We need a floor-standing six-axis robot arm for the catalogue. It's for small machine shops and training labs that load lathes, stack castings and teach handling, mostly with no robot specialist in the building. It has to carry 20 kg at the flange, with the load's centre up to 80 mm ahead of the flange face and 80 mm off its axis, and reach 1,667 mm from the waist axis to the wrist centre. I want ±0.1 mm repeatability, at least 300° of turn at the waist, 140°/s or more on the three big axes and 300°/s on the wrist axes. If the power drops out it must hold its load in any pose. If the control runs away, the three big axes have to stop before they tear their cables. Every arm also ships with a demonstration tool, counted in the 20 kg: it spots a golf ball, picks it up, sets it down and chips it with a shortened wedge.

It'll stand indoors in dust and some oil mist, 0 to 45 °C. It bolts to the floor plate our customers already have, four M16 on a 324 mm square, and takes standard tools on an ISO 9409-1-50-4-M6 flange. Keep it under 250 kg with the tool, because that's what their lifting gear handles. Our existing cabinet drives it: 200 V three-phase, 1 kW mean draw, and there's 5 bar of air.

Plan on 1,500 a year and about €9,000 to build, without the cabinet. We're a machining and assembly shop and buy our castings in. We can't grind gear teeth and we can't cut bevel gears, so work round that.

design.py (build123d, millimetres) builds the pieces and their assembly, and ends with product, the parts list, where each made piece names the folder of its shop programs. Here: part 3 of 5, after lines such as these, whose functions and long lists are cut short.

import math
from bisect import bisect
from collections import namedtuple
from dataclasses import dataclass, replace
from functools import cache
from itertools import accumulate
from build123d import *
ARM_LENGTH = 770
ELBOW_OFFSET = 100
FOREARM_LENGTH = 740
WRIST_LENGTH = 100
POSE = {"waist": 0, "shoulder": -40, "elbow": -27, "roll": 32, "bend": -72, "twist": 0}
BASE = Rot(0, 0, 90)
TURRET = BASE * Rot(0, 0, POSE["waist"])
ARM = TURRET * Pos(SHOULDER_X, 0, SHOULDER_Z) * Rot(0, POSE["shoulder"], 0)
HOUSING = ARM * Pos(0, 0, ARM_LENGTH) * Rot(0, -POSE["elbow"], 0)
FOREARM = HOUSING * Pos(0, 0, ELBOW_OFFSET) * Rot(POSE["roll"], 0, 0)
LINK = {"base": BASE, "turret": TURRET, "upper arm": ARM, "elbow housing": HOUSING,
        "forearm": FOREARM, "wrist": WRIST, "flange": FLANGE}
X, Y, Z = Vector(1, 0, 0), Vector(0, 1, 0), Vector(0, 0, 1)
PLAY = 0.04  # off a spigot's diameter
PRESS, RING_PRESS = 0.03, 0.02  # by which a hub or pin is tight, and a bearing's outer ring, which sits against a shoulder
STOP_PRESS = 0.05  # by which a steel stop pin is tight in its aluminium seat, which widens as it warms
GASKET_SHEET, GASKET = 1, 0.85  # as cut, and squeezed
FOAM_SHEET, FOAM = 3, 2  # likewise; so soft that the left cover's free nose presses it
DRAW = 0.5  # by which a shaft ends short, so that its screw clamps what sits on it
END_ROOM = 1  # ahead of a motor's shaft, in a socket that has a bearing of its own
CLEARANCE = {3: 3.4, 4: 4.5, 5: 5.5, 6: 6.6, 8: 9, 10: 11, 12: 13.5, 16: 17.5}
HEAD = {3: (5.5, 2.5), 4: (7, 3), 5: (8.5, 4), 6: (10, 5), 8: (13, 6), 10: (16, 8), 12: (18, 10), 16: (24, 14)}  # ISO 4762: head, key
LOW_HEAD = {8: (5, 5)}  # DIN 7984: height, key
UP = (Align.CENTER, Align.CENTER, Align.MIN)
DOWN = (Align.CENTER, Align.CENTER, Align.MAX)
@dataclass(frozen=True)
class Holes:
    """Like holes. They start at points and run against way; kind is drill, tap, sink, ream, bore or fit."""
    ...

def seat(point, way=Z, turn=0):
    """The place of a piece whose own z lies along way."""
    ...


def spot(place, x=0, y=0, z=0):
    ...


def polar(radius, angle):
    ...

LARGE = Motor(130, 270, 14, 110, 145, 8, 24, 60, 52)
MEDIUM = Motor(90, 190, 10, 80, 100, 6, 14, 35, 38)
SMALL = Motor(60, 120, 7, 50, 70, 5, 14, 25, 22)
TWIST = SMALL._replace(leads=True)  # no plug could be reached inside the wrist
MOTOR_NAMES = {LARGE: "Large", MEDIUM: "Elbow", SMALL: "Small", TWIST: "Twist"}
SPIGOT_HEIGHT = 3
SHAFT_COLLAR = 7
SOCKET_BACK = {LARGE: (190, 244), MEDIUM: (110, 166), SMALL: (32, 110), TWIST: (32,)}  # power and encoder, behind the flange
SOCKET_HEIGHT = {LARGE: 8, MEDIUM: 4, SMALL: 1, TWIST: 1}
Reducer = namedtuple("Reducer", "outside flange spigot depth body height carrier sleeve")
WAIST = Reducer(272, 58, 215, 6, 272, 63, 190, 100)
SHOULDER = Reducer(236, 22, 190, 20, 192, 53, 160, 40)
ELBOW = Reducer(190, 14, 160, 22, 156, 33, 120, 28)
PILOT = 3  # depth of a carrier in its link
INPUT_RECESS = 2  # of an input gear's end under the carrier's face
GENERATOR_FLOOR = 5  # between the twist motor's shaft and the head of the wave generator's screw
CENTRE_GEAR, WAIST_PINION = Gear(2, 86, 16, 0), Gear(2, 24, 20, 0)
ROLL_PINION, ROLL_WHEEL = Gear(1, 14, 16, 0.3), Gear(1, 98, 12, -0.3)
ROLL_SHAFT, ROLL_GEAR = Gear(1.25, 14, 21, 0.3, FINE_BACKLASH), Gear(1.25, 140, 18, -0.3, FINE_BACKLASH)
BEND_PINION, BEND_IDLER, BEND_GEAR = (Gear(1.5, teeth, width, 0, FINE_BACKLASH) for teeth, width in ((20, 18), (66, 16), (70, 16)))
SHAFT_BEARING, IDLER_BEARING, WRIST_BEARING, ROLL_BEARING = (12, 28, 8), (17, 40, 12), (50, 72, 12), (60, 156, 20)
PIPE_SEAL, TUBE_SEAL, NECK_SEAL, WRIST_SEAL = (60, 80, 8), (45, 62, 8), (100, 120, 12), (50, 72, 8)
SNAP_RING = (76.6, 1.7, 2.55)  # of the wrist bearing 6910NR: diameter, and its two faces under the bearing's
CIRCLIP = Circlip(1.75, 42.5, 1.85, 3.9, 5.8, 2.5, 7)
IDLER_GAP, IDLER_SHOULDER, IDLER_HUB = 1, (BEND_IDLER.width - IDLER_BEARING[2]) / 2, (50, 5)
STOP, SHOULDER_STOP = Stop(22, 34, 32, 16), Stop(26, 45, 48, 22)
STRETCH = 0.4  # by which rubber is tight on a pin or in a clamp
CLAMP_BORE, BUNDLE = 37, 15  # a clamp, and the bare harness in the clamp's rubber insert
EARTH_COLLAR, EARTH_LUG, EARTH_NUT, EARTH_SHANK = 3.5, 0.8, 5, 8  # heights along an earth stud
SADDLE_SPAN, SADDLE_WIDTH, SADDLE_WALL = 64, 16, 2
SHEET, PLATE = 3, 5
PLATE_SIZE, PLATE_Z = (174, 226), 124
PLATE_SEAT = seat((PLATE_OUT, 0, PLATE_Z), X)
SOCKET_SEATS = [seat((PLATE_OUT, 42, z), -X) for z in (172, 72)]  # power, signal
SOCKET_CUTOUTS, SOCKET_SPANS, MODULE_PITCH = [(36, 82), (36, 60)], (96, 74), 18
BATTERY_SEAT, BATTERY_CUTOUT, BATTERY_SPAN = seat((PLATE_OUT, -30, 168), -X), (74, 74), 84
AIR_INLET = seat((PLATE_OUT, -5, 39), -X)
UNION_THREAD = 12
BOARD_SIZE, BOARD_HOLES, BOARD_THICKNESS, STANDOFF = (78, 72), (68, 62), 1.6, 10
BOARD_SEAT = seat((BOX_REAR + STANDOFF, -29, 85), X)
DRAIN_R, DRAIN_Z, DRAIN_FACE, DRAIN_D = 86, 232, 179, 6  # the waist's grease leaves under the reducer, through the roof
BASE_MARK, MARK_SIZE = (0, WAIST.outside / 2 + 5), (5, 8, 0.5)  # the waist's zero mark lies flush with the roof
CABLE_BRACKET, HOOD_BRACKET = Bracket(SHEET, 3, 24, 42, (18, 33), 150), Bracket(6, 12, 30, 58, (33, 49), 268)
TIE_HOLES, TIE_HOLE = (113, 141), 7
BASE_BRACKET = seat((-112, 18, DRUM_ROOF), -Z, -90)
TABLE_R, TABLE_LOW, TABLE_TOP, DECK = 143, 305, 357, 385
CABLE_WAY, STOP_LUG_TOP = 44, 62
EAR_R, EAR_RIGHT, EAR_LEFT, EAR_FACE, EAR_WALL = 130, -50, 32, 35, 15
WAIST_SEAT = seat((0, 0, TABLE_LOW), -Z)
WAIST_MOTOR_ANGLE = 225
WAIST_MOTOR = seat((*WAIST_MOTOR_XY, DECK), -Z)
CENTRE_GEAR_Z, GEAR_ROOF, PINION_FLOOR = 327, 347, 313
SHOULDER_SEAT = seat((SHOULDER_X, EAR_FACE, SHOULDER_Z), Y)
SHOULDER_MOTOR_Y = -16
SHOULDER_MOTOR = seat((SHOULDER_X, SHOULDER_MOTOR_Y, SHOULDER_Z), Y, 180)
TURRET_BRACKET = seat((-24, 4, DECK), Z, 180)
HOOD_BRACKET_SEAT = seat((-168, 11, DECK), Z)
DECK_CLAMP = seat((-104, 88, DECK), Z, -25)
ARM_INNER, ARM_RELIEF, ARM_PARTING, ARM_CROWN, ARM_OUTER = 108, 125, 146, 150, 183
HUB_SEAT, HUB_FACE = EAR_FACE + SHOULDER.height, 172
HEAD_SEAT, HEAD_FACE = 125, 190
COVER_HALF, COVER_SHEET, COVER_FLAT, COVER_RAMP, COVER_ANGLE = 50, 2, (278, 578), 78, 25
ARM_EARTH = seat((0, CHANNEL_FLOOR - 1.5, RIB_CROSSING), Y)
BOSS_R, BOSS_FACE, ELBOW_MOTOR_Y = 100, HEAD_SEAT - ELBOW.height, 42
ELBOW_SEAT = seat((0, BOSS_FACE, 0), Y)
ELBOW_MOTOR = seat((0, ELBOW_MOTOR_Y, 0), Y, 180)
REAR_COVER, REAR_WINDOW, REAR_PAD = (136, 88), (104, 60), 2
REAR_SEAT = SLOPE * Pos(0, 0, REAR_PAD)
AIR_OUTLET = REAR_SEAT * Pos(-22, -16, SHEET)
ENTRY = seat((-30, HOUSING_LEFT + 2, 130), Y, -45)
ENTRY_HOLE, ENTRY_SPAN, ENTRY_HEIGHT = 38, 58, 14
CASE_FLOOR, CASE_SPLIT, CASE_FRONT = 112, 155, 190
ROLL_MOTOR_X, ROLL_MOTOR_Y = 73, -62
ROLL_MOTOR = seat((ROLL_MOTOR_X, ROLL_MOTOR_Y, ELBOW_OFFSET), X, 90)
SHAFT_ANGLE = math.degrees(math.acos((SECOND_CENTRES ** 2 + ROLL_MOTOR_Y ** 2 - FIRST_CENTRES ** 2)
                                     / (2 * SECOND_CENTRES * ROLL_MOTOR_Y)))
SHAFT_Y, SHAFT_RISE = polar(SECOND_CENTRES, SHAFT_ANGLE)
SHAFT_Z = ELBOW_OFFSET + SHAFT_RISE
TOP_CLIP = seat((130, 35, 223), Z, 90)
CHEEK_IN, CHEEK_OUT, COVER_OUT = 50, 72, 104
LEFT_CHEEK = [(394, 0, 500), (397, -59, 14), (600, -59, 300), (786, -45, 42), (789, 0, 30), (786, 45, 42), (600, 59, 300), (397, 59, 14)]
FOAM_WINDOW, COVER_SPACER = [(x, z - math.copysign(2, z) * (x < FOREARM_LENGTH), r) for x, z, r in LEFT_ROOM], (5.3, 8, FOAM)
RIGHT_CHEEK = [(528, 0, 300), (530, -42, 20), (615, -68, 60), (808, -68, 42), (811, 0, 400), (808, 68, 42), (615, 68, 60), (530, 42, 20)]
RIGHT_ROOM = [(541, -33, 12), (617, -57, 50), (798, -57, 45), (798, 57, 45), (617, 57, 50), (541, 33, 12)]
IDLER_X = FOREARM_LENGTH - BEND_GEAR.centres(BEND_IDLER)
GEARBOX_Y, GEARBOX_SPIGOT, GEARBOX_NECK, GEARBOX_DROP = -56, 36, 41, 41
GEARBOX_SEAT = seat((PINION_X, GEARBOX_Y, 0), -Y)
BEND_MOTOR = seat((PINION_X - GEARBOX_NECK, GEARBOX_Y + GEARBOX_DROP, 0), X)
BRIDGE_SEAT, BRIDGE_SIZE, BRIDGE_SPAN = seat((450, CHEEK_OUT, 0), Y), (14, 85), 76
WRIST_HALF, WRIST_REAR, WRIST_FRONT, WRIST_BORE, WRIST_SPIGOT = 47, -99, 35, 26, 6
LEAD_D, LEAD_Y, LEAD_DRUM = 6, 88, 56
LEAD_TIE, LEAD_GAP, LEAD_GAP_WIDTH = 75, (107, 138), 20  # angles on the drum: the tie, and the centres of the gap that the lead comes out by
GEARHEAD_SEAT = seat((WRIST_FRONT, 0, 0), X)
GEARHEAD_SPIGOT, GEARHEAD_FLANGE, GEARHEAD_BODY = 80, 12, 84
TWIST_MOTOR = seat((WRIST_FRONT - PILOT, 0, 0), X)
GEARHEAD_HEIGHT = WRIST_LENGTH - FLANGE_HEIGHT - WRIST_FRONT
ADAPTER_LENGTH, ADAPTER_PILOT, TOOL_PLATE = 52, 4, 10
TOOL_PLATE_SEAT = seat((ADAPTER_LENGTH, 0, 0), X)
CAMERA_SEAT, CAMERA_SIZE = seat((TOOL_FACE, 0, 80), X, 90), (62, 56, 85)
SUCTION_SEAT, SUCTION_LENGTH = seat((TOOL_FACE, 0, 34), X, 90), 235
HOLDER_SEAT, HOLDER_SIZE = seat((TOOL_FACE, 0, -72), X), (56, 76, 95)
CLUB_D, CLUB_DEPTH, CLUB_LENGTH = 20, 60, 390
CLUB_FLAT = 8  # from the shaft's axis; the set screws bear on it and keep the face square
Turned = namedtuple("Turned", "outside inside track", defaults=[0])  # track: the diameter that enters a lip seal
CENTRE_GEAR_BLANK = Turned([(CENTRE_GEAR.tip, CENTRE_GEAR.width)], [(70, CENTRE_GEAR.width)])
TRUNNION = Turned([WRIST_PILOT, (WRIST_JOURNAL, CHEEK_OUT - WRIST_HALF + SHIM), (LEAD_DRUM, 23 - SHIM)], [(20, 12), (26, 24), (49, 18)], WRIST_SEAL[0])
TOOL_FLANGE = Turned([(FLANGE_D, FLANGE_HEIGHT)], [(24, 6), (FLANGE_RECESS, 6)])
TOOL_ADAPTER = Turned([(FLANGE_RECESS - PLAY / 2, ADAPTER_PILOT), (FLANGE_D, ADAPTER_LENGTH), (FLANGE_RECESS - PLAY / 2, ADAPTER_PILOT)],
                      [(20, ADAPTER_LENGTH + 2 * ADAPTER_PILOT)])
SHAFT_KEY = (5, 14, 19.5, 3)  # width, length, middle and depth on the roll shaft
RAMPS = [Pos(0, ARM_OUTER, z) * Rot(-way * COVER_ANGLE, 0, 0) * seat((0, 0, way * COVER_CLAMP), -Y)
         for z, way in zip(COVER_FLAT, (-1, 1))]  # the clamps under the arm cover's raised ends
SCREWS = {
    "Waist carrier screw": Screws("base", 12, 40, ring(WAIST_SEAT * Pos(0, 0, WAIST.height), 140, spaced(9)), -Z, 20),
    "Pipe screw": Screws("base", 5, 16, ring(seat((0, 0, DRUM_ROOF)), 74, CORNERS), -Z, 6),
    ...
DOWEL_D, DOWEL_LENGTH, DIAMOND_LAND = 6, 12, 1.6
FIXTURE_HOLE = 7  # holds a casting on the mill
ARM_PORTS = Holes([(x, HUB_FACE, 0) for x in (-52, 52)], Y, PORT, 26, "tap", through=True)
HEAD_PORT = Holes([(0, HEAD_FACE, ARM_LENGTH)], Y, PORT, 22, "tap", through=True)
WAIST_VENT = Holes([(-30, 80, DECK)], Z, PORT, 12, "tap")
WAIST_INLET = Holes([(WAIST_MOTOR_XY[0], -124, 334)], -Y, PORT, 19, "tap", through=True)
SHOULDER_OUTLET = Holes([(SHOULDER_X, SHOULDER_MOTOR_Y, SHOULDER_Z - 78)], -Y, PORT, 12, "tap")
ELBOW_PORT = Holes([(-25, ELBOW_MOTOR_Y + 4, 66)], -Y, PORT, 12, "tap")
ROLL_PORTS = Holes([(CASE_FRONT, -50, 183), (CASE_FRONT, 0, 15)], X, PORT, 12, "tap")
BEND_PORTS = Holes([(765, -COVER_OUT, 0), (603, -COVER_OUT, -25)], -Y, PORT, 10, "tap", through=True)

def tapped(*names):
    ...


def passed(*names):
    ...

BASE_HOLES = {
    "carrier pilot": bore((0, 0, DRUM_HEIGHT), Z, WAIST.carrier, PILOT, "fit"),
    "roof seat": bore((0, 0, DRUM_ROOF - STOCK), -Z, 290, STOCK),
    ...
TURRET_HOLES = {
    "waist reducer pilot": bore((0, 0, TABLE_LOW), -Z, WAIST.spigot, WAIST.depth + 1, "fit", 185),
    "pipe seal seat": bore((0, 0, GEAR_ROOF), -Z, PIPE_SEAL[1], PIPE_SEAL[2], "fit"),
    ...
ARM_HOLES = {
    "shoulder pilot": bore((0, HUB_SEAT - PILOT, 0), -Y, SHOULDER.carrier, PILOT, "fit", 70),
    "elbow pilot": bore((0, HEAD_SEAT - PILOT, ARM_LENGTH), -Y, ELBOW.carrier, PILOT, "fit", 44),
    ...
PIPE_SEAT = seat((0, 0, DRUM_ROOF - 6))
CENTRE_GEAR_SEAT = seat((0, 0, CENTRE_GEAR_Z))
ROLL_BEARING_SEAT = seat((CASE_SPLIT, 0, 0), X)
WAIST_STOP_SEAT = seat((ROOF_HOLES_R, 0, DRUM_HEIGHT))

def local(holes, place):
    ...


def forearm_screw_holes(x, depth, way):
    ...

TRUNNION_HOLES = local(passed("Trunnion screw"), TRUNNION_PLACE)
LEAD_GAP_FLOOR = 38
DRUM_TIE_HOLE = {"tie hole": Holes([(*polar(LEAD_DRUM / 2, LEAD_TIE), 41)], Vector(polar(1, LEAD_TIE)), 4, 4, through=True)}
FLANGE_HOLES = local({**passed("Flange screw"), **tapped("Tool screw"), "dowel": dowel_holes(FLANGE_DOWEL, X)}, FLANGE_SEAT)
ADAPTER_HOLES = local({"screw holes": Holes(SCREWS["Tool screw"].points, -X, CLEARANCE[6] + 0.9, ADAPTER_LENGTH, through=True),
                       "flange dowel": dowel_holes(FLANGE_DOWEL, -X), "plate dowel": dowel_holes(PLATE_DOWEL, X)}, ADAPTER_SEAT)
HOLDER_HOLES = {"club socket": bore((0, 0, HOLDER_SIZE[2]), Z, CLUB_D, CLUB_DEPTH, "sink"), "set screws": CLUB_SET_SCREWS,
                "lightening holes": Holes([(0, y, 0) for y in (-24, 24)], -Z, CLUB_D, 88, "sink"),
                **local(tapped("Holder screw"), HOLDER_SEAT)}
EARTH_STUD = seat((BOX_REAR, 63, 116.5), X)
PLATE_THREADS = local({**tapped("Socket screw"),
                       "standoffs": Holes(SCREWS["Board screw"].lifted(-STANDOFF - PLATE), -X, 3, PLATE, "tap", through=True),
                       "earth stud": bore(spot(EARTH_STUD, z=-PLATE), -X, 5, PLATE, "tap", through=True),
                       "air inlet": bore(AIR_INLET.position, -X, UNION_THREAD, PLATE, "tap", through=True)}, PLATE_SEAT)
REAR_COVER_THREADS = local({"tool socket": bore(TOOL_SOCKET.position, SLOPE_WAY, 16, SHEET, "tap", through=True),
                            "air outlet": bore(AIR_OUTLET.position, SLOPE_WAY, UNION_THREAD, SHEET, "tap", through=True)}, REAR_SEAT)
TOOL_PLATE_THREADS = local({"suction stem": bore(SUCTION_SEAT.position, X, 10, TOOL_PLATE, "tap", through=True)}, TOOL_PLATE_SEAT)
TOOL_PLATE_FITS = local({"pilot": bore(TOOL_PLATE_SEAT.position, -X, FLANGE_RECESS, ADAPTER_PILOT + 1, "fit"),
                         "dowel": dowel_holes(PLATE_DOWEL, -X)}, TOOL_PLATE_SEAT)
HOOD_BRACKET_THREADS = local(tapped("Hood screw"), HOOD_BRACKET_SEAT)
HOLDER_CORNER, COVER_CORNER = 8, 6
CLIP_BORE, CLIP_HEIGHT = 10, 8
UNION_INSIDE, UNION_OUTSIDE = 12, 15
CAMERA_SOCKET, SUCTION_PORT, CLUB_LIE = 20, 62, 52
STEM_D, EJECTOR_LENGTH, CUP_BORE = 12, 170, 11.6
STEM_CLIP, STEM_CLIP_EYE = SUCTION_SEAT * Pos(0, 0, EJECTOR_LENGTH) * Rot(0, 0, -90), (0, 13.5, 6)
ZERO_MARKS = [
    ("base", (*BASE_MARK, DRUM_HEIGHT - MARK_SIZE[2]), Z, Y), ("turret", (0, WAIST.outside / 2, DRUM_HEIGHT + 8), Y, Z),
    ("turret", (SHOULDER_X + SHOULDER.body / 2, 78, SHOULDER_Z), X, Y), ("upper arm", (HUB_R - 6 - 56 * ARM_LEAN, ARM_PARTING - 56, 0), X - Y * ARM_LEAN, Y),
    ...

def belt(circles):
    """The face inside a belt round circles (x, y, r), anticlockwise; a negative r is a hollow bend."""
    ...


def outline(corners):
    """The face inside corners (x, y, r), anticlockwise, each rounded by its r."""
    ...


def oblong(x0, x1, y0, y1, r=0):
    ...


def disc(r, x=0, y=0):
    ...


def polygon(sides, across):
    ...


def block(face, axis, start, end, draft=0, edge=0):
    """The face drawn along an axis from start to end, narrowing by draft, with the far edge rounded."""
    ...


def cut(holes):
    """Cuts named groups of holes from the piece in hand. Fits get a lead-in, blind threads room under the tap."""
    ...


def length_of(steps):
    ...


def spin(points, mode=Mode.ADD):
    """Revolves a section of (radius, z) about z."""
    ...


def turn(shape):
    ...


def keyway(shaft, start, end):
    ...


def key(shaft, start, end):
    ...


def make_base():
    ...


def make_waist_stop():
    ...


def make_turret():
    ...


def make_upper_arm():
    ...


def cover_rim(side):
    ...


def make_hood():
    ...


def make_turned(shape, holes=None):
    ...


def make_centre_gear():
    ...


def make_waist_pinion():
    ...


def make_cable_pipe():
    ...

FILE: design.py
def make_trunnion():
    with BuildPart() as trunnion:
        turn(TRUNNION)
        gap = belt([(*polar(LEAD_DRUM / 2 - 2, a), LEAD_GAP_WIDTH / 2) for a in LEAD_GAP])
        add(block(gap, "z", LEAD_GAP_FLOOR, length_of(TRUNNION.outside)), mode=Mode.SUBTRACT)
        cut(TRUNNION_HOLES | DRUM_TIE_HOLE)
    return trunnion.part


def stop_pin(stop):
    return Turned([(stop.pin + STOP_PRESS, stop.seat + stop.length)], [])


@cache
def make_stop_pin():
    return make_turned(stop_pin(STOP))


def make_shoulder_stop_pin():
    return make_turned(stop_pin(SHOULDER_STOP))


def make_tool_flange():
    return make_turned(TOOL_FLANGE, FLANGE_HOLES)


def make_tool_adapter():
    return make_turned(TOOL_ADAPTER, ADAPTER_HOLES)


# ================================================================ milled pieces
def make_club_holder():
    with BuildPart() as holder:
        with BuildSketch():
            RectangleRounded(*HOLDER_SIZE[:2], HOLDER_CORNER)
        extrude(amount=HOLDER_SIZE[2])
        cut(HOLDER_HOLES)
    return holder.part


# ================================================================ sheet pieces: a flat is its corners, its round holes and its windows
Flat = namedtuple("Flat", "corners holes windows")


def frame(width, height, r, x=0, y=0):
    return [(x + a * width / 2, y + b * height / 2, r) for a, b in ((-1, -1), (1, -1), (1, 1), (-1, 1))]


def screw_holes(place, *names):
    groups = [SCREWS[name].clear.seen_from(place) for name in names]
    return [(p.X, p.Y, group.d) for group in groups for p in group.points]


def on_plate(place):
    return tuple((PLATE_SEAT.inverse() * place).position)[:2]


GASKET_SEATS = [seat((0, (side * CHEEK_OUT + cover_rim(side) + sheet) / 2, 0), -Y) for side, sheet in ((1, FOAM_SHEET), (-1, GASKET_SHEET))]
CONNECTOR_FLAT = Flat(frame(*PLATE_SIZE, 5), screw_holes(PLATE_SEAT, "Connector plate screw"),
                      [frame(*size, 3, *on_plate(s)) for size, s in zip([*SOCKET_CUTOUTS, BATTERY_CUTOUT], [*SOCKET_SEATS, BATTERY_SEAT])])
REAR_COVER_FLAT = Flat(frame(*REAR_COVER, 8), screw_holes(REAR_SEAT, "Rear cover screw"), [])
BRIDGE_FLAT = Flat(frame(*BRIDGE_SIZE, 4), screw_holes(BRIDGE_SEAT, "Bridge screw"), [frame(7, 7, 1, 0, y) for y in (-8, 8)])
TOOL_FLAT = Flat(frame(66, 226, 8), screw_holes(TOOL_PLATE_SEAT, "Tool screw", "Camera screw", "Holder screw"), [])
LEFT_GASKET_FLAT = Flat(LEFT_CHEEK, [(x, y, COVER_SPACER[1]) for x, y, _ in screw_holes(GASKET_SEATS[0], "Left cover screw")], [FOAM_WINDOW])
RIGHT_GASKET_FLAT = Flat(RIGHT_CHEEK, screw_holes(GASKET_SEATS[1], "Right cover screw"), [RIGHT_ROOM])


def make_flat(flat, thickness, threads=None):
    with BuildPart() as sheet:
        extrude(outline(flat.corners), thickness, dir=Z)
        for window in flat.windows:
            extrude(outline(window), thickness, dir=Z, mode=Mode.SUBTRACT)
        for x, y, d in flat.holes:
            with Locations((x, y, thickness)):
                Hole(d / 2)
        if threads:
            cut(threads)
    return sheet.part


def make_connector_plate():
    return make_flat(CONNECTOR_FLAT, PLATE, PLATE_THREADS)


def make_elbow_rear_cover():
    return make_flat(REAR_COVER_FLAT, SHEET, REAR_COVER_THREADS)


def make_tie_bridge():
    return make_flat(BRIDGE_FLAT, COVER_SHEET)


def make_tool_plate():
    return make_flat(TOOL_FLAT, TOOL_PLATE, TOOL_PLATE_THREADS | TOOL_PLATE_FITS)


def make_left_gasket():
    return make_flat(LEFT_GASKET_FLAT, FOAM_SHEET)


def make_right_gasket():
    return make_flat(RIGHT_GASKET_FLAT, GASKET_SHEET)


def make_bracket(size, holes):
    t = size.sheet
    side = [(0, 0, size.radius + t), (size.foot, 0, 0), (size.foot, t, 0), (t, t, size.radius), (t, size.height, 0), (0, size.height, 0)]
    with BuildPart() as bracket:
        add(block(outline(side), "y", -size.width / 2, size.width / 2))
        with Locations(*[(x, 0, t) for x in size.holes]):
            Hole(CLEARANCE[6] / 2)
        cut(holes)
    return bracket.part


def make_cable_bracket():
    return make_bracket(CABLE_BRACKET, {"tie holes": Holes([(0, 0, z) for z in TIE_HOLES], -X, TIE_HOLE, SHEET, through=True)})


def make_hood_bracket():
    return make_bracket(HOOD_BRACKET, HOOD_BRACKET_THREADS)


def make_arm_cover():
    """Flat over the cable channel, with both ends bent outward to let the harness out."""
    t, (run, rise) = COVER_SHEET, polar(COVER_RAMP, COVER_ANGLE)
    (out, back), knee = polar(t, COVER_ANGLE), t * math.tan(math.radians(COVER_ANGLE / 2))
    low, high = COVER_FLAT
    side = [(0, high, 2 * t), (0, low, 2 * t), (rise, low - run, 0), (rise + out, low - run + back, 0),
            (t, low + knee, t), (t, high - knee, t), (rise + out, high + run - back, 0), (rise, high + run, 0)]
    with BuildPart() as cover:
        add(block(outline([(ARM_OUTER + y, z, r) for y, z, r in side]), "x", -COVER_HALF, COVER_HALF))
        fillet([e for e in cover.edges() if abs(e.length - t) < 0.01 and e.center().Y > ARM_OUTER + rise], COVER_CORNER)
        cut(passed("Arm cover screw", "Lower clamp screw", "Upper clamp screw"))
    return cover.part


def make_encoder_board():
    with BuildPart() as board:
        Box(*BOARD_SIZE, BOARD_THICKNESS, align=UP)
        with GridLocations(*BOARD_HOLES, 2, 2):
            Hole(3.2 / 2)
    return board.part


# ================================================================ bought: servo motors (flange on z = 0, shaft up, sockets toward x)
RUN = 0.05  # gap between the parts of a bought unit
O_RINGS = {LARGE: (112, 3), MEDIUM: (82, 2), SMALL: (52, 2), TWIST: (52, 2), WAIST: (218, 3), SHOULDER: (192, 3), ELBOW: (161, 2),
           "Shoulder hub": (148, 2), "Elbow hub": (108, 2), "Gearbox": (37, 2), "Pipe": (PIPE_SEAL[0] - 1, 3), "Drain": (9, 2)}


def rod(d, start, end, mode=Mode.ADD):
    with Locations((0, 0, min(start, end))):
        Cylinder(d / 2, abs(end - start), align=UP, mode=mode)


def hollow(d, start, end):
    rod(d, start, end, Mode.SUBTRACT)


def polygon_bar(sides, across, start, end, mode=Mode.ADD):
    add(block(polygon(sides, across), "z", start, end), mode=mode)


def o_ring_groove(unit, z=0):
    """Squeezes the cord by a fifth. It opens toward the spigot: down on a reducer's case, else up."""
    d, cord = O_RINGS[unit]
    floor = z + (0.8 if isinstance(unit, Reducer) else -0.8) * cord
    spin([(d / 2 - 0.15 * cord, z), (d / 2 + 1.15 * cord, z), (d / 2 + 1.15 * cord, floor), (d / 2 - 0.15 * cord, floor)], Mode.SUBTRACT)


@cache
def make_o_ring(d, cord):
    with BuildPart() as seal:
        Torus((d + cord) / 2, cord / 2)
    return seal.part


def o_ring_in(unit):
    d, cord = O_RINGS[unit]
    return Pos(0, 0, (0.3 if isinstance(unit, Reducer) else -0.3) * cord) * make_o_ring(d, cord)


def motor_rooms(motor):
    """Front and back of the winding's room, front of the brake's room, back of the body."""
    body = motor.length - motor.cap
    return -motor.flange - 4, -round(0.7 * body), -round(0.78 * body), -body


def shaft_socket(motor, start, end):
    """A hole for the motor's shaft, with its keyway."""
    hollow(motor.shaft, start, end)
    keyway(motor.shaft, start, end)


@cache
def make_motor_case(motor):
    front, back, brake, body = motor_rooms(motor)
    half = motor.side / 2
    with BuildPart() as case:
        Box(motor.side, motor.side, motor.flange, align=DOWN)
        rod(motor.circle + 2.2 * motor.screw, -motor.flange, 0, Mode.INTERSECT)
        polygon_bar(8, motor.side - 2, body, -motor.flange)
        rod(motor.spigot - PLAY, 0, SPIGOT_HEIGHT)
        with BuildSketch(Plane.YZ.offset(half - 1)):
            with Locations((0, -SOCKET_BACK[motor][0])):
                Circle(14) if motor is LARGE else Circle(7) if motor.leads else Rectangle(18, 14)
        extrude(amount=SOCKET_HEIGHT[motor])
        hollow(motor.shaft + RUN, body, SPIGOT_HEIGHT)
        hollow(0.82 * motor.side, back, front)
        hollow(0.8 * motor.side, body, brake)
        with PolarLocations(motor.circle / 2, 4, 45):
            Hole(CLEARANCE[motor.screw] / 2, motor.flange)
        o_ring_groove(motor)
    return case.part


@cache
def make_motor_stator(motor):
    front, back, _, _ = motor_rooms(motor)
    with BuildPart() as stator:
        rod(0.82 * motor.side, back + 0.08 * motor.side, front - 0.08 * motor.side)
        with Locations((0, 0, back + 1)), PolarLocations(0.335 * motor.side, 12):  # coils
            Box(0.09 * motor.side, 0.13 * motor.side, front - back - 2, align=UP)
        hollow(0.54 * motor.side + 1, back, front)
    return stator.part


@cache
def make_motor_rotor(motor):
    front, back, brake, body = motor_rooms(motor)
    with BuildPart() as rotor:
        rod(motor.shaft, body - 6, motor.reach)
        rod(motor.shaft + 6, back + RUN, front - RUN)
        rod(0.54 * motor.side, back + 0.08 * motor.side, front - 0.08 * motor.side)  # magnets
        rod(0.6 * motor.side, brake - 7, brake - 4)  # brake disc
        rod(0.45 * motor.side, body - 7, body - 6)  # code disc
        key(motor.shaft, motor.reach - 1.4 * motor.shaft, motor.reach - 3)
        if motor is LARGE:
            rod(motor.shaft + 8, SPIGOT_HEIGHT + 0.5, SHAFT_COLLAR)
        cut(UNIT_THREADS[f"{MOTOR_NAMES[motor]} motor rotor"])
    return rotor.part


@cache
def make_motor_brake(motor):
    _, _, brake, body = motor_rooms(motor)
    with BuildPart() as magnet:
        rod(0.8 * motor.side, body, brake)
        hollow(motor.shaft + 4, body, brake)
        hollow(0.6 * motor.side + 2, brake - 7.2, brake - 3.8)
    return magnet.part


@cache
def make_motor_encoder(motor):
    body = motor_rooms(motor)[3]
    with BuildPart() as cap:
        polygon_bar(12, 0.78 * motor.side, -motor.length, body)
        chamfer(cap.edges().group_by(Axis.Z)[0], 0.03 * motor.side)
        polygon_bar(8, motor.side - 4, body - motor.cap / 5, body)
        if not motor.leads:
            add(block(disc(11 if motor is LARGE else 5.5, 0, -SOCKET_BACK[motor][1]), "x", 0, motor.side / 2 - 1 + SOCKET_HEIGHT[motor]))
        if motor is LARGE:  # the socket's hump, the cap's ribs and its four screws
            add(block(oblong(0, motor.side / 2 - 4, -17, 17, 4), "z", body, 6 - motor.length))
            with Locations((0, 0, body - motor.cap / 5)):
                with PolarLocations(0.39 * motor.side, 6, 30):
                    Cylinder(3, 0.7 * motor.cap, align=DOWN)
                with PolarLocations(motor.side / 2 - 7, 4, 45):
                    Cylinder(HEAD[4][0] / 2, 4, align=DOWN)
                    Cylinder(HEAD[4][1] / 2, 4, align=DOWN, mode=Mode.SUBTRACT)
        hollow(0.6 * motor.side, -motor.length + 3, body)
        rod(0.6 * motor.side, body - 10, body - 8.4)  # the encoder's own board
    return cap.part


# ================================================================ bought: reducers (case seat on z = 0, output up)
RING_PINS = 30


def reducer_zones(unit):
    """Back and front of the case, the two main bearings' tracks, and the ends of the pin ring."""
    back, front = -unit.depth, unit.height - PILOT - 2
    at = [round(back + share * (front - back)) for share in (0.2, 0.8, 0.34, 0.66)]
    return back, front, at[:2], at[2:]


def track(d, z, size, mode=Mode.ADD):
    """A row of rollers, drawn as one ridge, or the groove that it runs in."""
    spin([(d / 2 - size, z), (d / 2, z - size), (d / 2 + size, z), (d / 2, z + size)], mode)


def make_reducer_case(unit, holes):
    back, front, bearings, (low, high) = reducer_zones(unit)
    with BuildPart() as case:
        rod(unit.outside, 0, unit.flange)
        chamfer(case.edges().filter_by(GeomType.CIRCLE), 1)
        rod(unit.spigot - PLAY, back, 0)
        if front > unit.flange:
            rod(unit.body, unit.flange, front)
        hollow(unit.carrier + RUN, back, front)
        hollow(unit.carrier + 18, low, high)
        with Locations((0, 0, low)), PolarLocations(unit.carrier / 2 + 9, RING_PINS, 3):
            Cylinder(2.5, high - low, align=UP)
        for z in bearings:
            track(unit.carrier, z, 5 + RUN, Mode.SUBTRACT)
        o_ring_groove(unit)
        cut(holes)
    return case.part

def make_reducer_carrier(unit, threads):
    back, _, bearings, (low, high) = reducer_zones(unit)
    middle = (low + high) / 2
    with BuildPart() as carrier:
        rod(unit.carrier - PLAY, back, unit.height)
        for z in bearings:
            track(unit.carrier, z, 5)
        for start, end, throw in ((low + 0.5, middle - 0.5, 1), (middle + 0.5, high - 0.5, -1)):  # the two swinging discs
            add(block(disc(unit.carrier / 2 + 5, throw), "z", start, end))
        hollow(unit.sleeve + RUN, back, middle if unit is WAIST else unit.height)
        if unit is WAIST:
            hollow(unit.sleeve + 6, low - RUN, low + 6 + RUN)
            hollow(PIPE_SEAL[0] + 4, back, unit.height - 10)
            hollow(PIPE_SEAL[0] + 0.3, back, unit.height)
            hollow(PIPE_SEAL[0] + 4.8, unit.height - 4, unit.height)  # groove of the pipe's O-ring
            # Grease that has passed the bearing, discs and pins leaves by the output face.
            add(block(disc(DRAIN_D / 2, 0, high - DRAIN_D), "x", DRAIN_R, unit.carrier), mode=Mode.SUBTRACT)
            bore_d, cord = O_RINGS["Drain"]
            with Locations((DRAIN_R, 0, unit.height)):
                CounterBoreHole(DRAIN_D / 2 + 0.5, bore_d / 2 + cord, 0.8 * cord, unit.height - middle)
        else:
            o_ring_groove("Shoulder hub" if unit is SHOULDER else "Elbow hub", unit.height)
        cut(threads)
    return carrier.part


def make_input_gear(unit, motor, motor_z, holes):
    """Its screw draws it against the motor shaft's collar, or else its end; it floats lengthwise in the reducer."""
    with BuildPart() as gear:
        rod(unit.sleeve, motor_z + SHAFT_COLLAR, unit.height - INPUT_RECESS)
        shaft_socket(motor, motor_z, motor_z + motor.reach + DRAW * (motor is LARGE))
        cut(holes)
    return gear.part


def make_waist_input_sleeve():
    low, high = reducer_zones(WAIST)[3]
    face = TABLE_LOW - CENTRE_GEAR_Z
    with BuildPart() as sleeve:
        rod(WAIST.sleeve, face, (low + high) / 2 - 1)
        rod(WAIST.sleeve + 5, low, low + 6)
        rod(CENTRE_GEAR_BLANK.inside[0][0] - PLAY, face - 4, face)
        hollow(PIPE_SEAL[0] + 4, face - 4, high)
        cut(UNIT_THREADS["Waist reducer input sleeve"])
    return sleeve.part


# The right-angle stage is a bought hypoid gearbox, as the shop has no bevel gear generator
GEARBOX_INPUT = GEARBOX_SEAT.inverse() * BEND_MOTOR
GEARBOX_SHAFT = CHEEK_OUT + GEARBOX_Y + 1  # the shoulder that the pinion sits on


def make_gearbox_case():
    half = SMALL.side / 2
    with BuildPart() as case:
        rod(62, -GEARBOX_DROP - half, 0)
        rod(GEARBOX_SPIGOT - PLAY, 0, 9)
        add(block(oblong(-GEARBOX_NECK, 0, -half, half), "z", -GEARBOX_DROP - half, -GEARBOX_DROP + half))
        hollow(18 + RUN, -66 - RUN, 9)
        hollow(52, -29.5, -22 + RUN)
        with Locations(GEARBOX_INPUT):
            hollow(SMALL.spigot, 0, SPIGOT_HEIGHT + 0.5)
            hollow(22 + RUN, 0, GEARBOX_NECK)
            hollow(27, 8 - RUN, 12 + RUN)
        o_ring_groove("Gearbox")
        cut(UNIT_THREADS["Bend gearbox case"])
    return case.part


def make_gearbox_output():
    with BuildPart() as shaft:
        rod(18, -66, GEARBOX_SHAFT)
        rod(50, -29, -22)  # ring gear
        rod(14, 0, GEARBOX_SHAFT + BEND_PINION.width - DRAW)
        key(14, GEARBOX_SHAFT + 1, GEARBOX_SHAFT + BEND_PINION.width - 1)
        cut(UNIT_THREADS["Bend gearbox output"])
    return shaft.part


def make_gearbox_input():
    with BuildPart() as pinion:
        rod(22, 4, 31)
        rod(26, 8, 12)
        shaft_socket(SMALL, 0, SMALL.reach + END_ROOM)
    return pinion.part


def make_gearhead_case():
    with BuildPart() as case:
        add(block(oblong(-WRIST_HALF, WRIST_HALF, -WRIST_HALF, WRIST_HALF, 9), "z", 0, GEARHEAD_FLANGE))
        add(block(disc(GEARHEAD_BODY / 2), "z", 0, GEARHEAD_HEIGHT - 2, edge=2))
        rod(GEARHEAD_SPIGOT - PLAY, -PILOT, 0)
        hollow(SMALL.spigot, -PILOT, 1)
        hollow(53, 1, 30)
        hollow(62 + RUN, 30, GEARHEAD_HEIGHT)
        track(62, 40, 4 + RUN, Mode.SUBTRACT)
        cut(UNIT_THREADS["Twist reducer case"] | local(passed("Gearhead screw"), GEARHEAD_SEAT))
    return case.part


def make_gearhead_output():
    with BuildPart() as output:
        rod(62, 31, GEARHEAD_HEIGHT)
        track(62, 40, 4)
        rod(52, 8, 31)  # flexspline cup
        hollow(50, 8, 29)
        hollow(12, 29, 34)  # room for the wave generator's screw
        rod(TOOL_FLANGE.inside[0][0] - PLAY, GEARHEAD_HEIGHT, GEARHEAD_HEIGHT + PILOT)
        cut(UNIT_THREADS["Twist reducer output"])
    return output.part


def make_wave_generator():
    """Its screw holds it on the motor's shaft, against the flexspline's thrust."""
    with BuildPart() as generator:
        rod(22, 2, SMALL.reach - PILOT + GENERATOR_FLOOR)
        rod(50 - RUN, 9, 18)
        shaft_socket(SMALL, 0, SMALL.reach - PILOT)
        cut(local(passed("Wave generator screw"), GEARHEAD_SEAT))
    return generator.part


# ================================================================ bought: bearings and seals
@cache
def make_bearing_ring(size, outer):
    d, outside, width = size
    race = d + 0.32 * (outside - d)
    with BuildPart() as bearing:
        rod(outside if outer else race, 0, width)
        hollow(race + 0.1 if outer else d, 0, width)
        if size == WRIST_BEARING:
            track(race, width / 2, 3 + RUN * outer, Mode.SUBTRACT if outer else Mode.ADD)
            if outer:
                add(block(disc(SNAP_RING[0] / 2) - disc(outside / 2 - 1), "z", width - SNAP_RING[2], width - SNAP_RING[1]))
    return bearing.part


def make_roll_bearing_ring(outer):
    d, outside, width = ROLL_BEARING
    race = 112
    with BuildPart() as bearing:
        rod(outside if outer else race, 0, width)
        hollow(race + 0.1 if outer else d, 0, width)
        track(race, width / 2, 6 + RUN * outer, Mode.SUBTRACT if outer else Mode.ADD)
        cut(UNIT_THREADS["Roll bearing outer ring"] if outer else local({"screw holes": forearm_screw_holes(CASE_SPLIT, width, -X)}, ROLL_BEARING_SEAT))
    return bearing.part


@cache
def make_lip_seal(size):
    """DIN 3760 A, open toward z."""
    shaft, outside, width = size[0] / 2, size[1] / 2, size[2]
    with BuildPart() as seal:
        spin([(shaft + 1, 0), (outside, 0), (outside, width), (outside - 1.5, width), (outside - 1.5, 1.5), (shaft + 2.5, 1.5),
              (shaft + 2.5, width - 1), (shaft + 0.8, width - 1), (shaft, width - 2), (shaft, width - 3)])
    return seal.part


# ================================================================ bought: fasteners and fittings
@cache
def make_cap_screw(size, length, low=False):
    head, socket = HEAD[size]
    height, socket = LOW_HEAD[size] if low else (size, socket)
    with BuildPart() as screw:
        spin([(0, -length), (size * 0.4, -length), (size / 2, size * 0.1 - length), (size / 2, 0), (head / 2, 0),
              (head / 2, height - size * 0.1), (head / 2 - size * 0.1, height), (0, height)])
        polygon_bar(6, socket, 0.45 * height, height, Mode.SUBTRACT)
    return screw.part


@cache
def make_set_screw(size, length):
    with BuildPart() as screw:
        spin([(0, -length), (size * 0.33, -length), (size / 2, size * 0.17 - length), (size / 2, 0), (0, 0)])
        polygon_bar(6, size / 2, -0.4 * size, 0, Mode.SUBTRACT)
    return screw.part


@cache
def make_ring(inside, outside, length):
    """A washer or shim."""
    with BuildPart() as piece:
        rod(outside, 0, length)
        hollow(inside, 0, length)
    return piece.part


def make_idler_circlip():
    """Sprung into its groove, with the gap toward -y."""
    outer = CIRCLIP.groove / 2
    reach, across = outer - CIRCLIP.lug + CIRCLIP.hole, CIRCLIP.gap / 2 + CIRCLIP.hole
    lug_angle = math.asin(across / reach)
    with BuildPart() as circlip:
        with BuildSketch() as flat:
            Circle(outer + CIRCLIP.back)
            with Locations((0, -0.2 * CIRCLIP.back)):  # it thins toward its lugs
                Circle(outer - 0.8 * CIRCLIP.back, mode=Mode.SUBTRACT)
            with Locations(Rot(0, 0, math.degrees(lug_angle)) * Pos(-CIRCLIP.gap / 4, -outer)):
                Rectangle(2 * CIRCLIP.hole + CIRCLIP.gap / 2, 2 * CIRCLIP.lug)
            mirror(about=Plane.YZ)
            Circle(outer, mode=Mode.INTERSECT)
            Rectangle(CIRCLIP.gap, 2 * outer, align=(Align.CENTER, Align.MAX), mode=Mode.SUBTRACT)
            fillet(flat.vertices(), 0.2 * CIRCLIP.back)
            with Locations(*[(side * across, -reach * math.cos(lug_angle)) for side in (-1, 1)]):
                Circle(CIRCLIP.hole / 2, mode=Mode.SUBTRACT)
        extrude(amount=CIRCLIP.thickness)
    return circlip.part


@cache
def make_dowel():
    with BuildPart() as pin:
        turn(Turned([(DOWEL_D, DOWEL_LENGTH)], []))
    return pin.part


@cache
def make_diamond_pin():
    """Pressed in by its shank; its head bears only on two lands, across x."""
    r, half, land = DOWEL_D / 2, DOWEL_LENGTH / 2, DIAMOND_LAND / 2
    with BuildPart() as pin:
        turn(Turned([(DOWEL_D + PRESS, half), (DOWEL_D - PLAY, half)], []))
        lozenge = outline([(0.75 * r, 0, 0), (land, r, 0), (-land, r, 0), (-0.75 * r, 0, 0), (-land, -r, 0), (land, -r, 0)])
        add(block(disc(DOWEL_D) - lozenge, "z", half, DOWEL_LENGTH), mode=Mode.SUBTRACT)
    return pin.part


@cache
def make_buffer(stop):
    return make_ring(stop.pin - STRETCH, stop.buffer, stop.length)


def make_cable_bush():
    """Lines the cable way; its collar is caught between the turret and the end of the pipe."""
    with BuildPart() as bush:
        rod(CABLE_WAY, 0, 33)
        rod(CABLE_WAY + 10, -1.2, 0)
        hollow(CABLE_WAY - 5, -1.2, 33)
        fillet(bush.edges().filter_by(GeomType.CIRCLE).group_by(SortBy.RADIUS)[0], 2)
    return bush.part


@cache
def make_zero_mark():
    _, length, thickness = MARK_SIZE
    with BuildPart() as mark:
        Box(*MARK_SIZE, align=UP)
        with Locations((0, 0, thickness)):
            Box(0.3, length, 0.2, align=DOWN, mode=Mode.SUBTRACT)
    return mark.part


@cache
def make_blanking_plug():
    with BuildPart() as plug:
        rod(FIXTURE_HOLE + 0.3, -7, 0)
        rod(FIXTURE_HOLE + 3, 0, 1.5)
    return plug.part


def make_shaft_key():
    width, length, _, _ = SHAFT_KEY
    with BuildPart() as piece:
        with BuildSketch():
            SlotOverall(length, width, rotation=90)
        extrude(amount=width)
    return piece.part


@cache
def make_standoff(size, length, across, stud, tapped_size=0, tapped_depth=0):
    with BuildPart() as post:
        polygon_bar(6, across, 0, length)
        rod(size, -stud, 0)
        if tapped_depth:
            hollow(tapped_size, length - tapped_depth, length)
    return post.part


def lug_height(below):
    """Where a ring terminal lies on an earth stud; each has a nut of its own."""
    return EARTH_COLLAR + below * (EARTH_LUG + EARTH_NUT)


def make_earth_stud(lugs):
    with BuildPart() as stud:
        rod(5, -EARTH_SHANK, lug_height(lugs) + 2)
        polygon_bar(6, 10, 0, EARTH_COLLAR)  # toothed underneath
    return stud.part


@cache
def make_earth_nut():
    with BuildPart() as nut:
        rod(10, 0, 1)  # captive spring washer
        polygon_bar(6, 8, 0, EARTH_NUT)
        hollow(5, 0, EARTH_NUT)
    return nut.part


@cache
def make_cable_clamp(nuts):
    r, wall = CLAMP_BORE / 2, SADDLE_WALL
    with BuildPart() as clamp:
        add(block(oblong(-SADDLE_SPAN / 2 - 7, SADDLE_SPAN / 2 + 7, -SADDLE_WIDTH / 2, SADDLE_WIDTH / 2, 4), "z", 0, wall))
        for reach, mode in ((r + wall, Mode.ADD), (r, Mode.SUBTRACT)):
            add(block(belt([(-reach, 0, 0), (reach, 0, 0), (0, r, reach)]), "y", -SADDLE_WIDTH / 2, SADDLE_WIDTH / 2), mode=mode)
        with GridLocations(SADDLE_SPAN, 0, 2, 1):
            if nuts:
                Cylinder(5, 8, align=UP)
            Hole(5 / 2 if nuts else CLEARANCE[5] / 2)
    return clamp.part


def make_entry_clamp():
    with BuildPart() as clamp:
        add(block(belt([(-ENTRY_SPAN / 2, 0, 8), (0, -1, 24), (ENTRY_SPAN / 2, 0, 8), (0, 1, 24)]), "z", 0, ENTRY_HEIGHT, edge=2))
        hollow(CLAMP_BORE, 0, ENTRY_HEIGHT)
        cut(local(passed("Entry clamp screw"), ENTRY))
    return clamp.part


@cache
def make_clamp_insert():
    """Slit along one side, so that it opens round the harness."""
    with BuildPart() as insert:
        Cylinder((CLAMP_BORE + STRETCH) / 2, ENTRY_HEIGHT)
        Hole(BUNDLE / 2)
    return insert.part


@cache
def make_cable_clip(eye):
    with BuildPart() as clip:
        add(block(oblong(-21, 0, -7, 7), "z", 0, 3))
        add(block(belt([(-eye / 2, 0, 0), (0, 0, 0), (0, CLIP_HEIGHT, eye / 2 + 2)]), "y", -7, 7))
        add(block(disc(eye / 2, 0, CLIP_HEIGHT), "y", -7, 7), mode=Mode.SUBTRACT)
        cut(local(passed("Top clip screw"), TOP_CLIP))
    return clip.part


@cache
def make_panel_box(cutout, span, outward, inward, recess):
    """A flanged socket or box that sits in a cut-out of the connector plate."""
    width, height = cutout
    with BuildPart() as box:
        add(block(outline(frame(width + 6, span + 10, 4)), "z", 0, 4))
        add(block(outline(frame(width - 1, height - 1, 4)), "z", -inward, outward, edge=1.5))
        if recess:
            add(block(outline(frame(width - 7, height - 7, 2)), "z", outward - recess, outward), mode=Mode.SUBTRACT)
            with Locations((0, 0, outward - recess)), GridLocations(6, 5.5, 4, height // 7 + 1):
                Box(1.6, 1.6, recess - 4, align=UP)
        with GridLocations(0, span, 1, 2):
            Hole(CLEARANCE[4] / 2, 4)
    return box.part


@cache
def make_air_union():
    with BuildPart() as union:
        rod(UNION_THREAD, -UNION_INSIDE, UNION_OUTSIDE)
        polygon_bar(6, 14, 0, 5)
        hollow(4, -UNION_INSIDE, UNION_OUTSIDE)
    return union.part


def make_tool_socket():
    with BuildPart() as socket:
        rod(16, -UNION_INSIDE, 0)
        polygon_bar(6, 27, 0, 4)
        rod(22, 4, UNION_OUTSIDE)
        hollow(18, 5, UNION_OUTSIDE)
        rod(14, 5, UNION_OUTSIDE)  # insert
    return socket.part


# ================================================================ bought: on the tool
def make_camera():
    width, height, length = CAMERA_SIZE
    with BuildPart() as camera:
        add(block(outline(frame(width, height, 5)), "z", 0, length, edge=3))
        rod(30, length, length + 8)
        rod(36, length + 8, length + 34)
        hollow(30, length + 30, length + 34)
        add(block(disc(7, 0, CAMERA_SOCKET), "y", 0, height / 2 + 4))
        cut(UNIT_THREADS["Camera"])
    return camera.part


def make_suction_stem():
    with BuildPart() as stem:
        rod(10, -TOOL_PLATE, 0)
        polygon_bar(6, 17, 0, EJECTOR_LENGTH)
        rod(STEM_D, 0, SUCTION_LENGTH)
        add(block(disc(6, 0, SUCTION_PORT), "y", 0, 22))
        add(block(disc(2, 0, SUCTION_PORT), "y", 0, 22), mode=Mode.SUBTRACT)
        hollow(5, SUCTION_PORT - 4, SUCTION_LENGTH)
    return stem.part


def make_stem_clip():
    _, y, z = STEM_CLIP_EYE
    with BuildPart() as clip:
        rod(STEM_D + 5, 0, 2 * z)
        add(block(disc(CLIP_BORE / 2 + 2, y, z), "x", -5, 5))
        add(block(disc(CLIP_BORE / 2, y, z), "x", -5, 5), mode=Mode.SUBTRACT)
        hollow(STEM_D - 0.08, 0, 2 * z)
    return clip.part


def make_suction_cup():
    with BuildPart() as cup:
        spin([(CUP_BORE / 2, -10), (10, -10), (11, 0), (17, 6), (12, 10), (18, 20), (16.5, 20), (9, 10), (13, 6), (2.5, 2), (2.5, 0), (CUP_BORE / 2, 0)])
    return cup.part


def make_golf_wedge():
    with BuildPart() as club:
        spin([(0, 0), (CLUB_D / 2 - 0.05, 0), (CLUB_D / 2 - 0.05, CLUB_LENGTH - 70), (9, CLUB_LENGTH - 68), (9, CLUB_LENGTH), (0, CLUB_LENGTH)])
        add(block(oblong(CLUB_FLAT, CLUB_D, -CLUB_D, CLUB_D), "z", 8, CLUB_DEPTH - 8), mode=Mode.SUBTRACT)
        blade = Pos(0, 0, CLUB_LENGTH - 6) * Rot(-CLUB_LIE, 0, 0)
        loft([outline(frame(width, thick, 0.48 * thick)).moved(blade * Pos(0, 0, along))
              for along, width, thick in ((-10, 20, 18), (25, 42, 24), (70, 60, 26), (105, 56, 18), (125, 26, 7))])
    return club.part


UNIT_THREADS = {
    "Large motor rotor": local(tapped("Waist pinion screw"), WAIST_MOTOR),
    "Elbow motor rotor": local(tapped("Elbow input screw"), ELBOW_MOTOR),
    "Small motor rotor": local(tapped("Roll pinion screw"), ROLL_MOTOR),
    "Twist motor rotor": local(tapped("Wave generator screw"), TWIST_MOTOR),
    "Waist reducer case": local(tapped("Waist case screw"), WAIST_SEAT),
    "Waist reducer carrier": local(tapped("Waist carrier screw"), WAIST_SEAT),
    "Waist reducer input sleeve": local(tapped("Centre gear screw"), WAIST_SEAT),
    "Shoulder reducer carrier": local(tapped("Shoulder hub screw"), seat((0, EAR_FACE, 0), Y)),
    "Elbow reducer carrier": local(tapped("Elbow hub screw"), seat((0, BOSS_FACE, ARM_LENGTH), Y)),
    "Roll bearing outer ring": local(tapped("Roll bearing screw"), Pos(0, 0, ELBOW_OFFSET) * ROLL_BEARING_SEAT),
    "Bend gearbox case": local(tapped("Gearbox screw", "Bend motor screw"), GEARBOX_SEAT),
    "Bend gearbox output": local(tapped("Bend pinion screw"), GEARBOX_SEAT),
    "Twist reducer case": local(tapped("Twist motor screw"), GEARHEAD_SEAT),
    "Twist reducer output": local(tapped("Flange screw"), Pos(-WRIST_LENGTH, 0, 0) * GEARHEAD_SEAT),
    "Arm cable clamp": local(tapped("Lower clamp screw"), RAMPS[0]),
    "Camera": local(tapped("Camera screw"), CAMERA_SEAT),
}

# ================================================================ assembly
# Each gear is turned so that its teeth fall into its mate's gaps; keyed shafts follow.
WAIST_TURN = CENTRE_GEAR.meshes(WAIST_PINION, WAIST_MOTOR_ANGLE)
SHAFT_TURN = ROLL_GEAR.meshes(ROLL_SHAFT, SHAFT_ANGLE, POSE["roll"])
ROLL_TURN = ROLL_WHEEL.meshes(ROLL_PINION, math.degrees(math.atan2(-SHAFT_RISE, ROLL_MOTOR_Y - SHAFT_Y)), SHAFT_TURN)
IDLER_TURN = BEND_GEAR.meshes(BEND_IDLER, 180, POSE["bend"])
BEND_TURN = BEND_IDLER.meshes(BEND_PINION, 180, IDLER_TURN)

LARGE_MOTORS = [TURRET * WAIST_MOTOR, TURRET * SHOULDER_MOTOR]
SMALL_MOTORS = [HOUSING * ROLL_MOTOR, FOREARM * BEND_MOTOR]
WAIST_ROTOR = TURRET * WAIST_MOTOR * Rot(0, 0, -WAIST_TURN)
ROLL_ROTOR = HOUSING * seat(ROLL_MOTOR.position, X, ROLL_TURN)
ROLL_PINION_PLACE = ROLL_ROTOR * Pos(0, 0, 5)
ROLL_SHAFT_PLACE = HOUSING * seat((CASE_FLOOR - SHAFT_BEARING[2], SHAFT_Y, SHAFT_Z), X, SHAFT_TURN)
SHAFT_BEARINGS = [HOUSING * seat((x, SHAFT_Y, SHAFT_Z), X) for x in (CASE_FLOOR - SHAFT_BEARING[2], CASE_SPLIT)]
ROLL_AXIS = HOUSING * Pos(0, 0, ELBOW_OFFSET)
IDLER_PLACE = FOREARM * seat((IDLER_X, -CHEEK_OUT - IDLER_GAP, 0), -Y)
BEND_SHAFT = FOREARM * GEARBOX_SEAT * Rot(0, 0, BEND_TURN)
CHEEK_SEATS = [FOREARM * seat((FOREARM_LENGTH, s * (CHEEK_OUT - WRIST_BEARING[2]), 0), Y * s) for s in (1, -1)]
HALF_SUNK = Pos(0, 0, -DOWEL_LENGTH / 2)
GREASE_PORTS = [link * seat(p, ports.way) for link, ports in (
    (TURRET, WAIST_VENT), (TURRET, WAIST_INLET), (ARM, ARM_PORTS), (ARM, HEAD_PORT), (HOUSING, ELBOW_PORT), (HOUSING, ROLL_PORTS),
    (FOREARM, BEND_PORTS), (TURRET, SHOULDER_OUTLET)) for p in ports.points]
*STOPS, SHOULDER_STOP_PLACE = [link * seat(p, seats.way) for link, seats in (
    (TURRET, TURRET_HOLES["stop seat"]), (ARM, ARM_HOLES["elbow stop seats"]), (ARM, ARM_HOLES["shoulder stop seat"])) for p in seats.points]
EARTH_LUGS = [stud * Pos(0, 0, lug_height(below)) for stud, below in ((BASE * EARTH_STUD, 0), (BASE * EARTH_STUD, 1), (ARM * ARM_EARTH, 0))]
CLAMP_INSERTS = [*(place * seat((0, 0, CLAMP_BORE / 2), Y) for place in (TURRET * DECK_CLAMP, ARM * RAMPS[0], ARM * RAMPS[1])),
                 HOUSING * ENTRY * Pos(0, 0, ENTRY_HEIGHT / 2)]


def at(place, x=0, y=0, z=0):
    return [round(v, 3) for v in spot(place, x, y, z)]


def along(place, way):
    return [round(v, 7) for v in spot(place, *Vector(way).normalized()) - place.position]


def head_seats(name):
    row = SCREWS[name]
    return [LINK[row.link] * Plane(p, z_dir=row.way).location for p in row.lifted(row.grip)]


def screws(name):
    row = SCREWS[name]
    return [place * Pos(0, 0, row.washer) * make_cap_screw(row.size, row.length, row.low) for place in head_seats(name)]


if __name__ == "__main__":
    assembly = Compound(children=[
        BASE * make_base(),  # Base-1
        BASE * PIPE_SEAT * make_cable_pipe(),  # Cable pipe-1
        BASE * WAIST_STOP_SEAT * make_waist_stop(),  # Waist stop-1
        *[place * make_cable_bracket() for place in (BASE * BASE_BRACKET, TURRET * TURRET_BRACKET)],  # Cable bracket
        BASE * PLATE_SEAT * make_connector_plate(),  # Connector plate-1
        BASE * SOCKET_SEATS[0] * make_panel_box(SOCKET_CUTOUTS[0], SOCKET_SPANS[0], 26, UNION_INSIDE, 14),  # Power socket-1
        BASE * SOCKET_SEATS[1] * make_panel_box(SOCKET_CUTOUTS[1], SOCKET_SPANS[1], 26, UNION_INSIDE, 14),  # Signal socket-1
        BASE * BATTERY_SEAT * make_panel_box(BATTERY_CUTOUT, BATTERY_SPAN, 38, 34, 0),  # Battery box-1
        *[place * make_air_union() for place in (BASE * AIR_INLET, HOUSING * AIR_OUTLET)],  # Air union
        BASE * EARTH_STUD * make_earth_stud(2),  # Earth stud-1
        ARM * ARM_EARTH * make_earth_stud(1),  # Arm earth stud-1
        *[place * Pos(0, 0, EARTH_LUG) * make_earth_nut() for place in EARTH_LUGS],  # Earth nut
        *[BASE * Pos(p) * make_set_screw(10, 10) for p in BASE_HOLES["roof fixture holes"].points],  # Roof plug
        *[BASE * seat(p, X) * make_standoff(3, STANDOFF, 5.5, 5, 3, 7) for p in SCREWS["Board screw"].lifted(-STANDOFF)],  # Board standoff
        BASE * BOARD_SEAT * make_encoder_board(),  # Encoder board-1

        BASE * WAIST_SEAT * make_reducer_carrier(WAIST, UNIT_THREADS["Waist reducer carrier"]),  # Waist reducer carrier-1
        TURRET * WAIST_SEAT * make_reducer_case(WAIST, UNIT_THREADS["Waist reducer case"]),  # Waist reducer case-1
        TURRET * WAIST_SEAT * make_waist_input_sleeve(),  # Waist reducer input sleeve-1
        TURRET * WAIST_SEAT * o_ring_in(WAIST),  # Waist O-ring-1
        BASE * WAIST_SEAT * Pos(0, 0, WAIST.height - 2) * make_o_ring(*O_RINGS["Pipe"]),  # Pipe O-ring-1
        BASE * WAIST_SEAT * Pos(DRAIN_R, 0, WAIST.height) * o_ring_in("Drain"),  # Drain O-ring-1
        TURRET * CENTRE_GEAR_SEAT * make_centre_gear(),  # Centre gear-1
        TURRET * make_turret(),  # Turret-1
        TURRET * seat((0, 0, GEAR_ROOF + PIPE_SEAL[2]), -Z) * make_lip_seal(PIPE_SEAL),  # Pipe seal-1
        *[place * make_motor_case(LARGE) for place in LARGE_MOTORS],  # Large motor case
        *[place * make_motor_stator(LARGE) for place in LARGE_MOTORS],  # Large motor stator
        *[place * make_motor_rotor(LARGE) for place in (WAIST_ROTOR, LARGE_MOTORS[1])],  # Large motor rotor
        *[place * make_motor_brake(LARGE) for place in LARGE_MOTORS],  # Large motor brake
        *[place * make_motor_encoder(LARGE) for place in LARGE_MOTORS],  # Large motor encoder
        *[place * o_ring_in(LARGE) for place in LARGE_MOTORS],  # Large motor O-ring
        TURRET * seat(spot(WAIST_MOTOR, z=LARGE.reach + DRAW), Z, WAIST_TURN) * make_waist_pinion(),  # Waist pinion-1
        WAIST_ROTOR * Pos(0, 0, LARGE.reach + DRAW) * make_ring(8.4, 32, 2),  # Waist pinion washer-1
        TURRET * HOOD_BRACKET_SEAT * make_hood_bracket(),  # Hood bracket-1
        TURRET * make_hood(),  # Hood-1
        TURRET * DECK_CLAMP * make_cable_clamp(False),  # Deck cable clamp-1
        *[place * make_clamp_insert() for place in CLAMP_INSERTS],  # Clamp insert
        TURRET * Pos(TURRET_HOLES["cable way"].points[0]) * make_cable_bush(),  # Cable bush-1
        *[place * Pos(0, 0, -STOP.seat) * make_stop_pin() for place in STOPS],  # Stop pin
        *[place * make_buffer(STOP) for place in STOPS],  # Stop buffer
        SHOULDER_STOP_PLACE * Pos(0, 0, -SHOULDER_STOP.seat) * make_shoulder_stop_pin(),  # Shoulder stop pin-1
        SHOULDER_STOP_PLACE * make_buffer(SHOULDER_STOP),  # Shoulder stop buffer-1
        *[LINK[link] * Plane(p, line.cross(normal), normal).location * make_zero_mark() for link, p, normal, line in ZERO_MARKS],  # Zero mark

        TURRET * SHOULDER_SEAT * make_reducer_case(SHOULDER, local(passed("Shoulder case screw"), SHOULDER_SEAT)),  # Shoulder reducer case-1
        ARM * seat((0, EAR_FACE, 0), Y) * make_reducer_carrier(SHOULDER, UNIT_THREADS["Shoulder reducer carrier"]),  # Shoulder reducer carrier-1
        TURRET * SHOULDER_SEAT * Rot(0, 0, 180) * make_input_gear(
            SHOULDER, LARGE, SHOULDER_MOTOR_Y - EAR_FACE, local(passed("Shoulder input screw"), SHOULDER_SEAT)),  # Shoulder reducer input gear-1
        TURRET * SHOULDER_SEAT * o_ring_in(SHOULDER),  # Shoulder O-ring-1
        ARM * make_upper_arm(),  # Upper arm-1
        ARM * seat((0, HUB_SEAT, 0), Y) * o_ring_in("Shoulder hub"),  # Shoulder hub O-ring-1
        ARM * seat((0, HEAD_SEAT, ARM_LENGTH), Y) * o_ring_in("Elbow hub"),  # Elbow hub O-ring-1
        ARM * make_arm_cover(),  # Arm cover-1
        *[ARM * place * make_cable_clamp(True) for place in RAMPS],  # Arm cable clamp

        HOUSING * ELBOW_SEAT * make_reducer_case(ELBOW, local(passed("Elbow case screw"), ELBOW_SEAT)),  # Elbow reducer case-1
        ARM * seat((0, BOSS_FACE, ARM_LENGTH), Y) * make_reducer_carrier(ELBOW, UNIT_THREADS["Elbow reducer carrier"]),  # Elbow reducer carrier-1
        HOUSING * ELBOW_SEAT * Rot(0, 0, 180) * make_input_gear(
            ELBOW, MEDIUM, ELBOW_MOTOR_Y - BOSS_FACE, local(passed("Elbow input screw"), ELBOW_SEAT)),  # Elbow reducer input gear-1
        HOUSING * ELBOW_SEAT * o_ring_in(ELBOW),  # Elbow O-ring-1
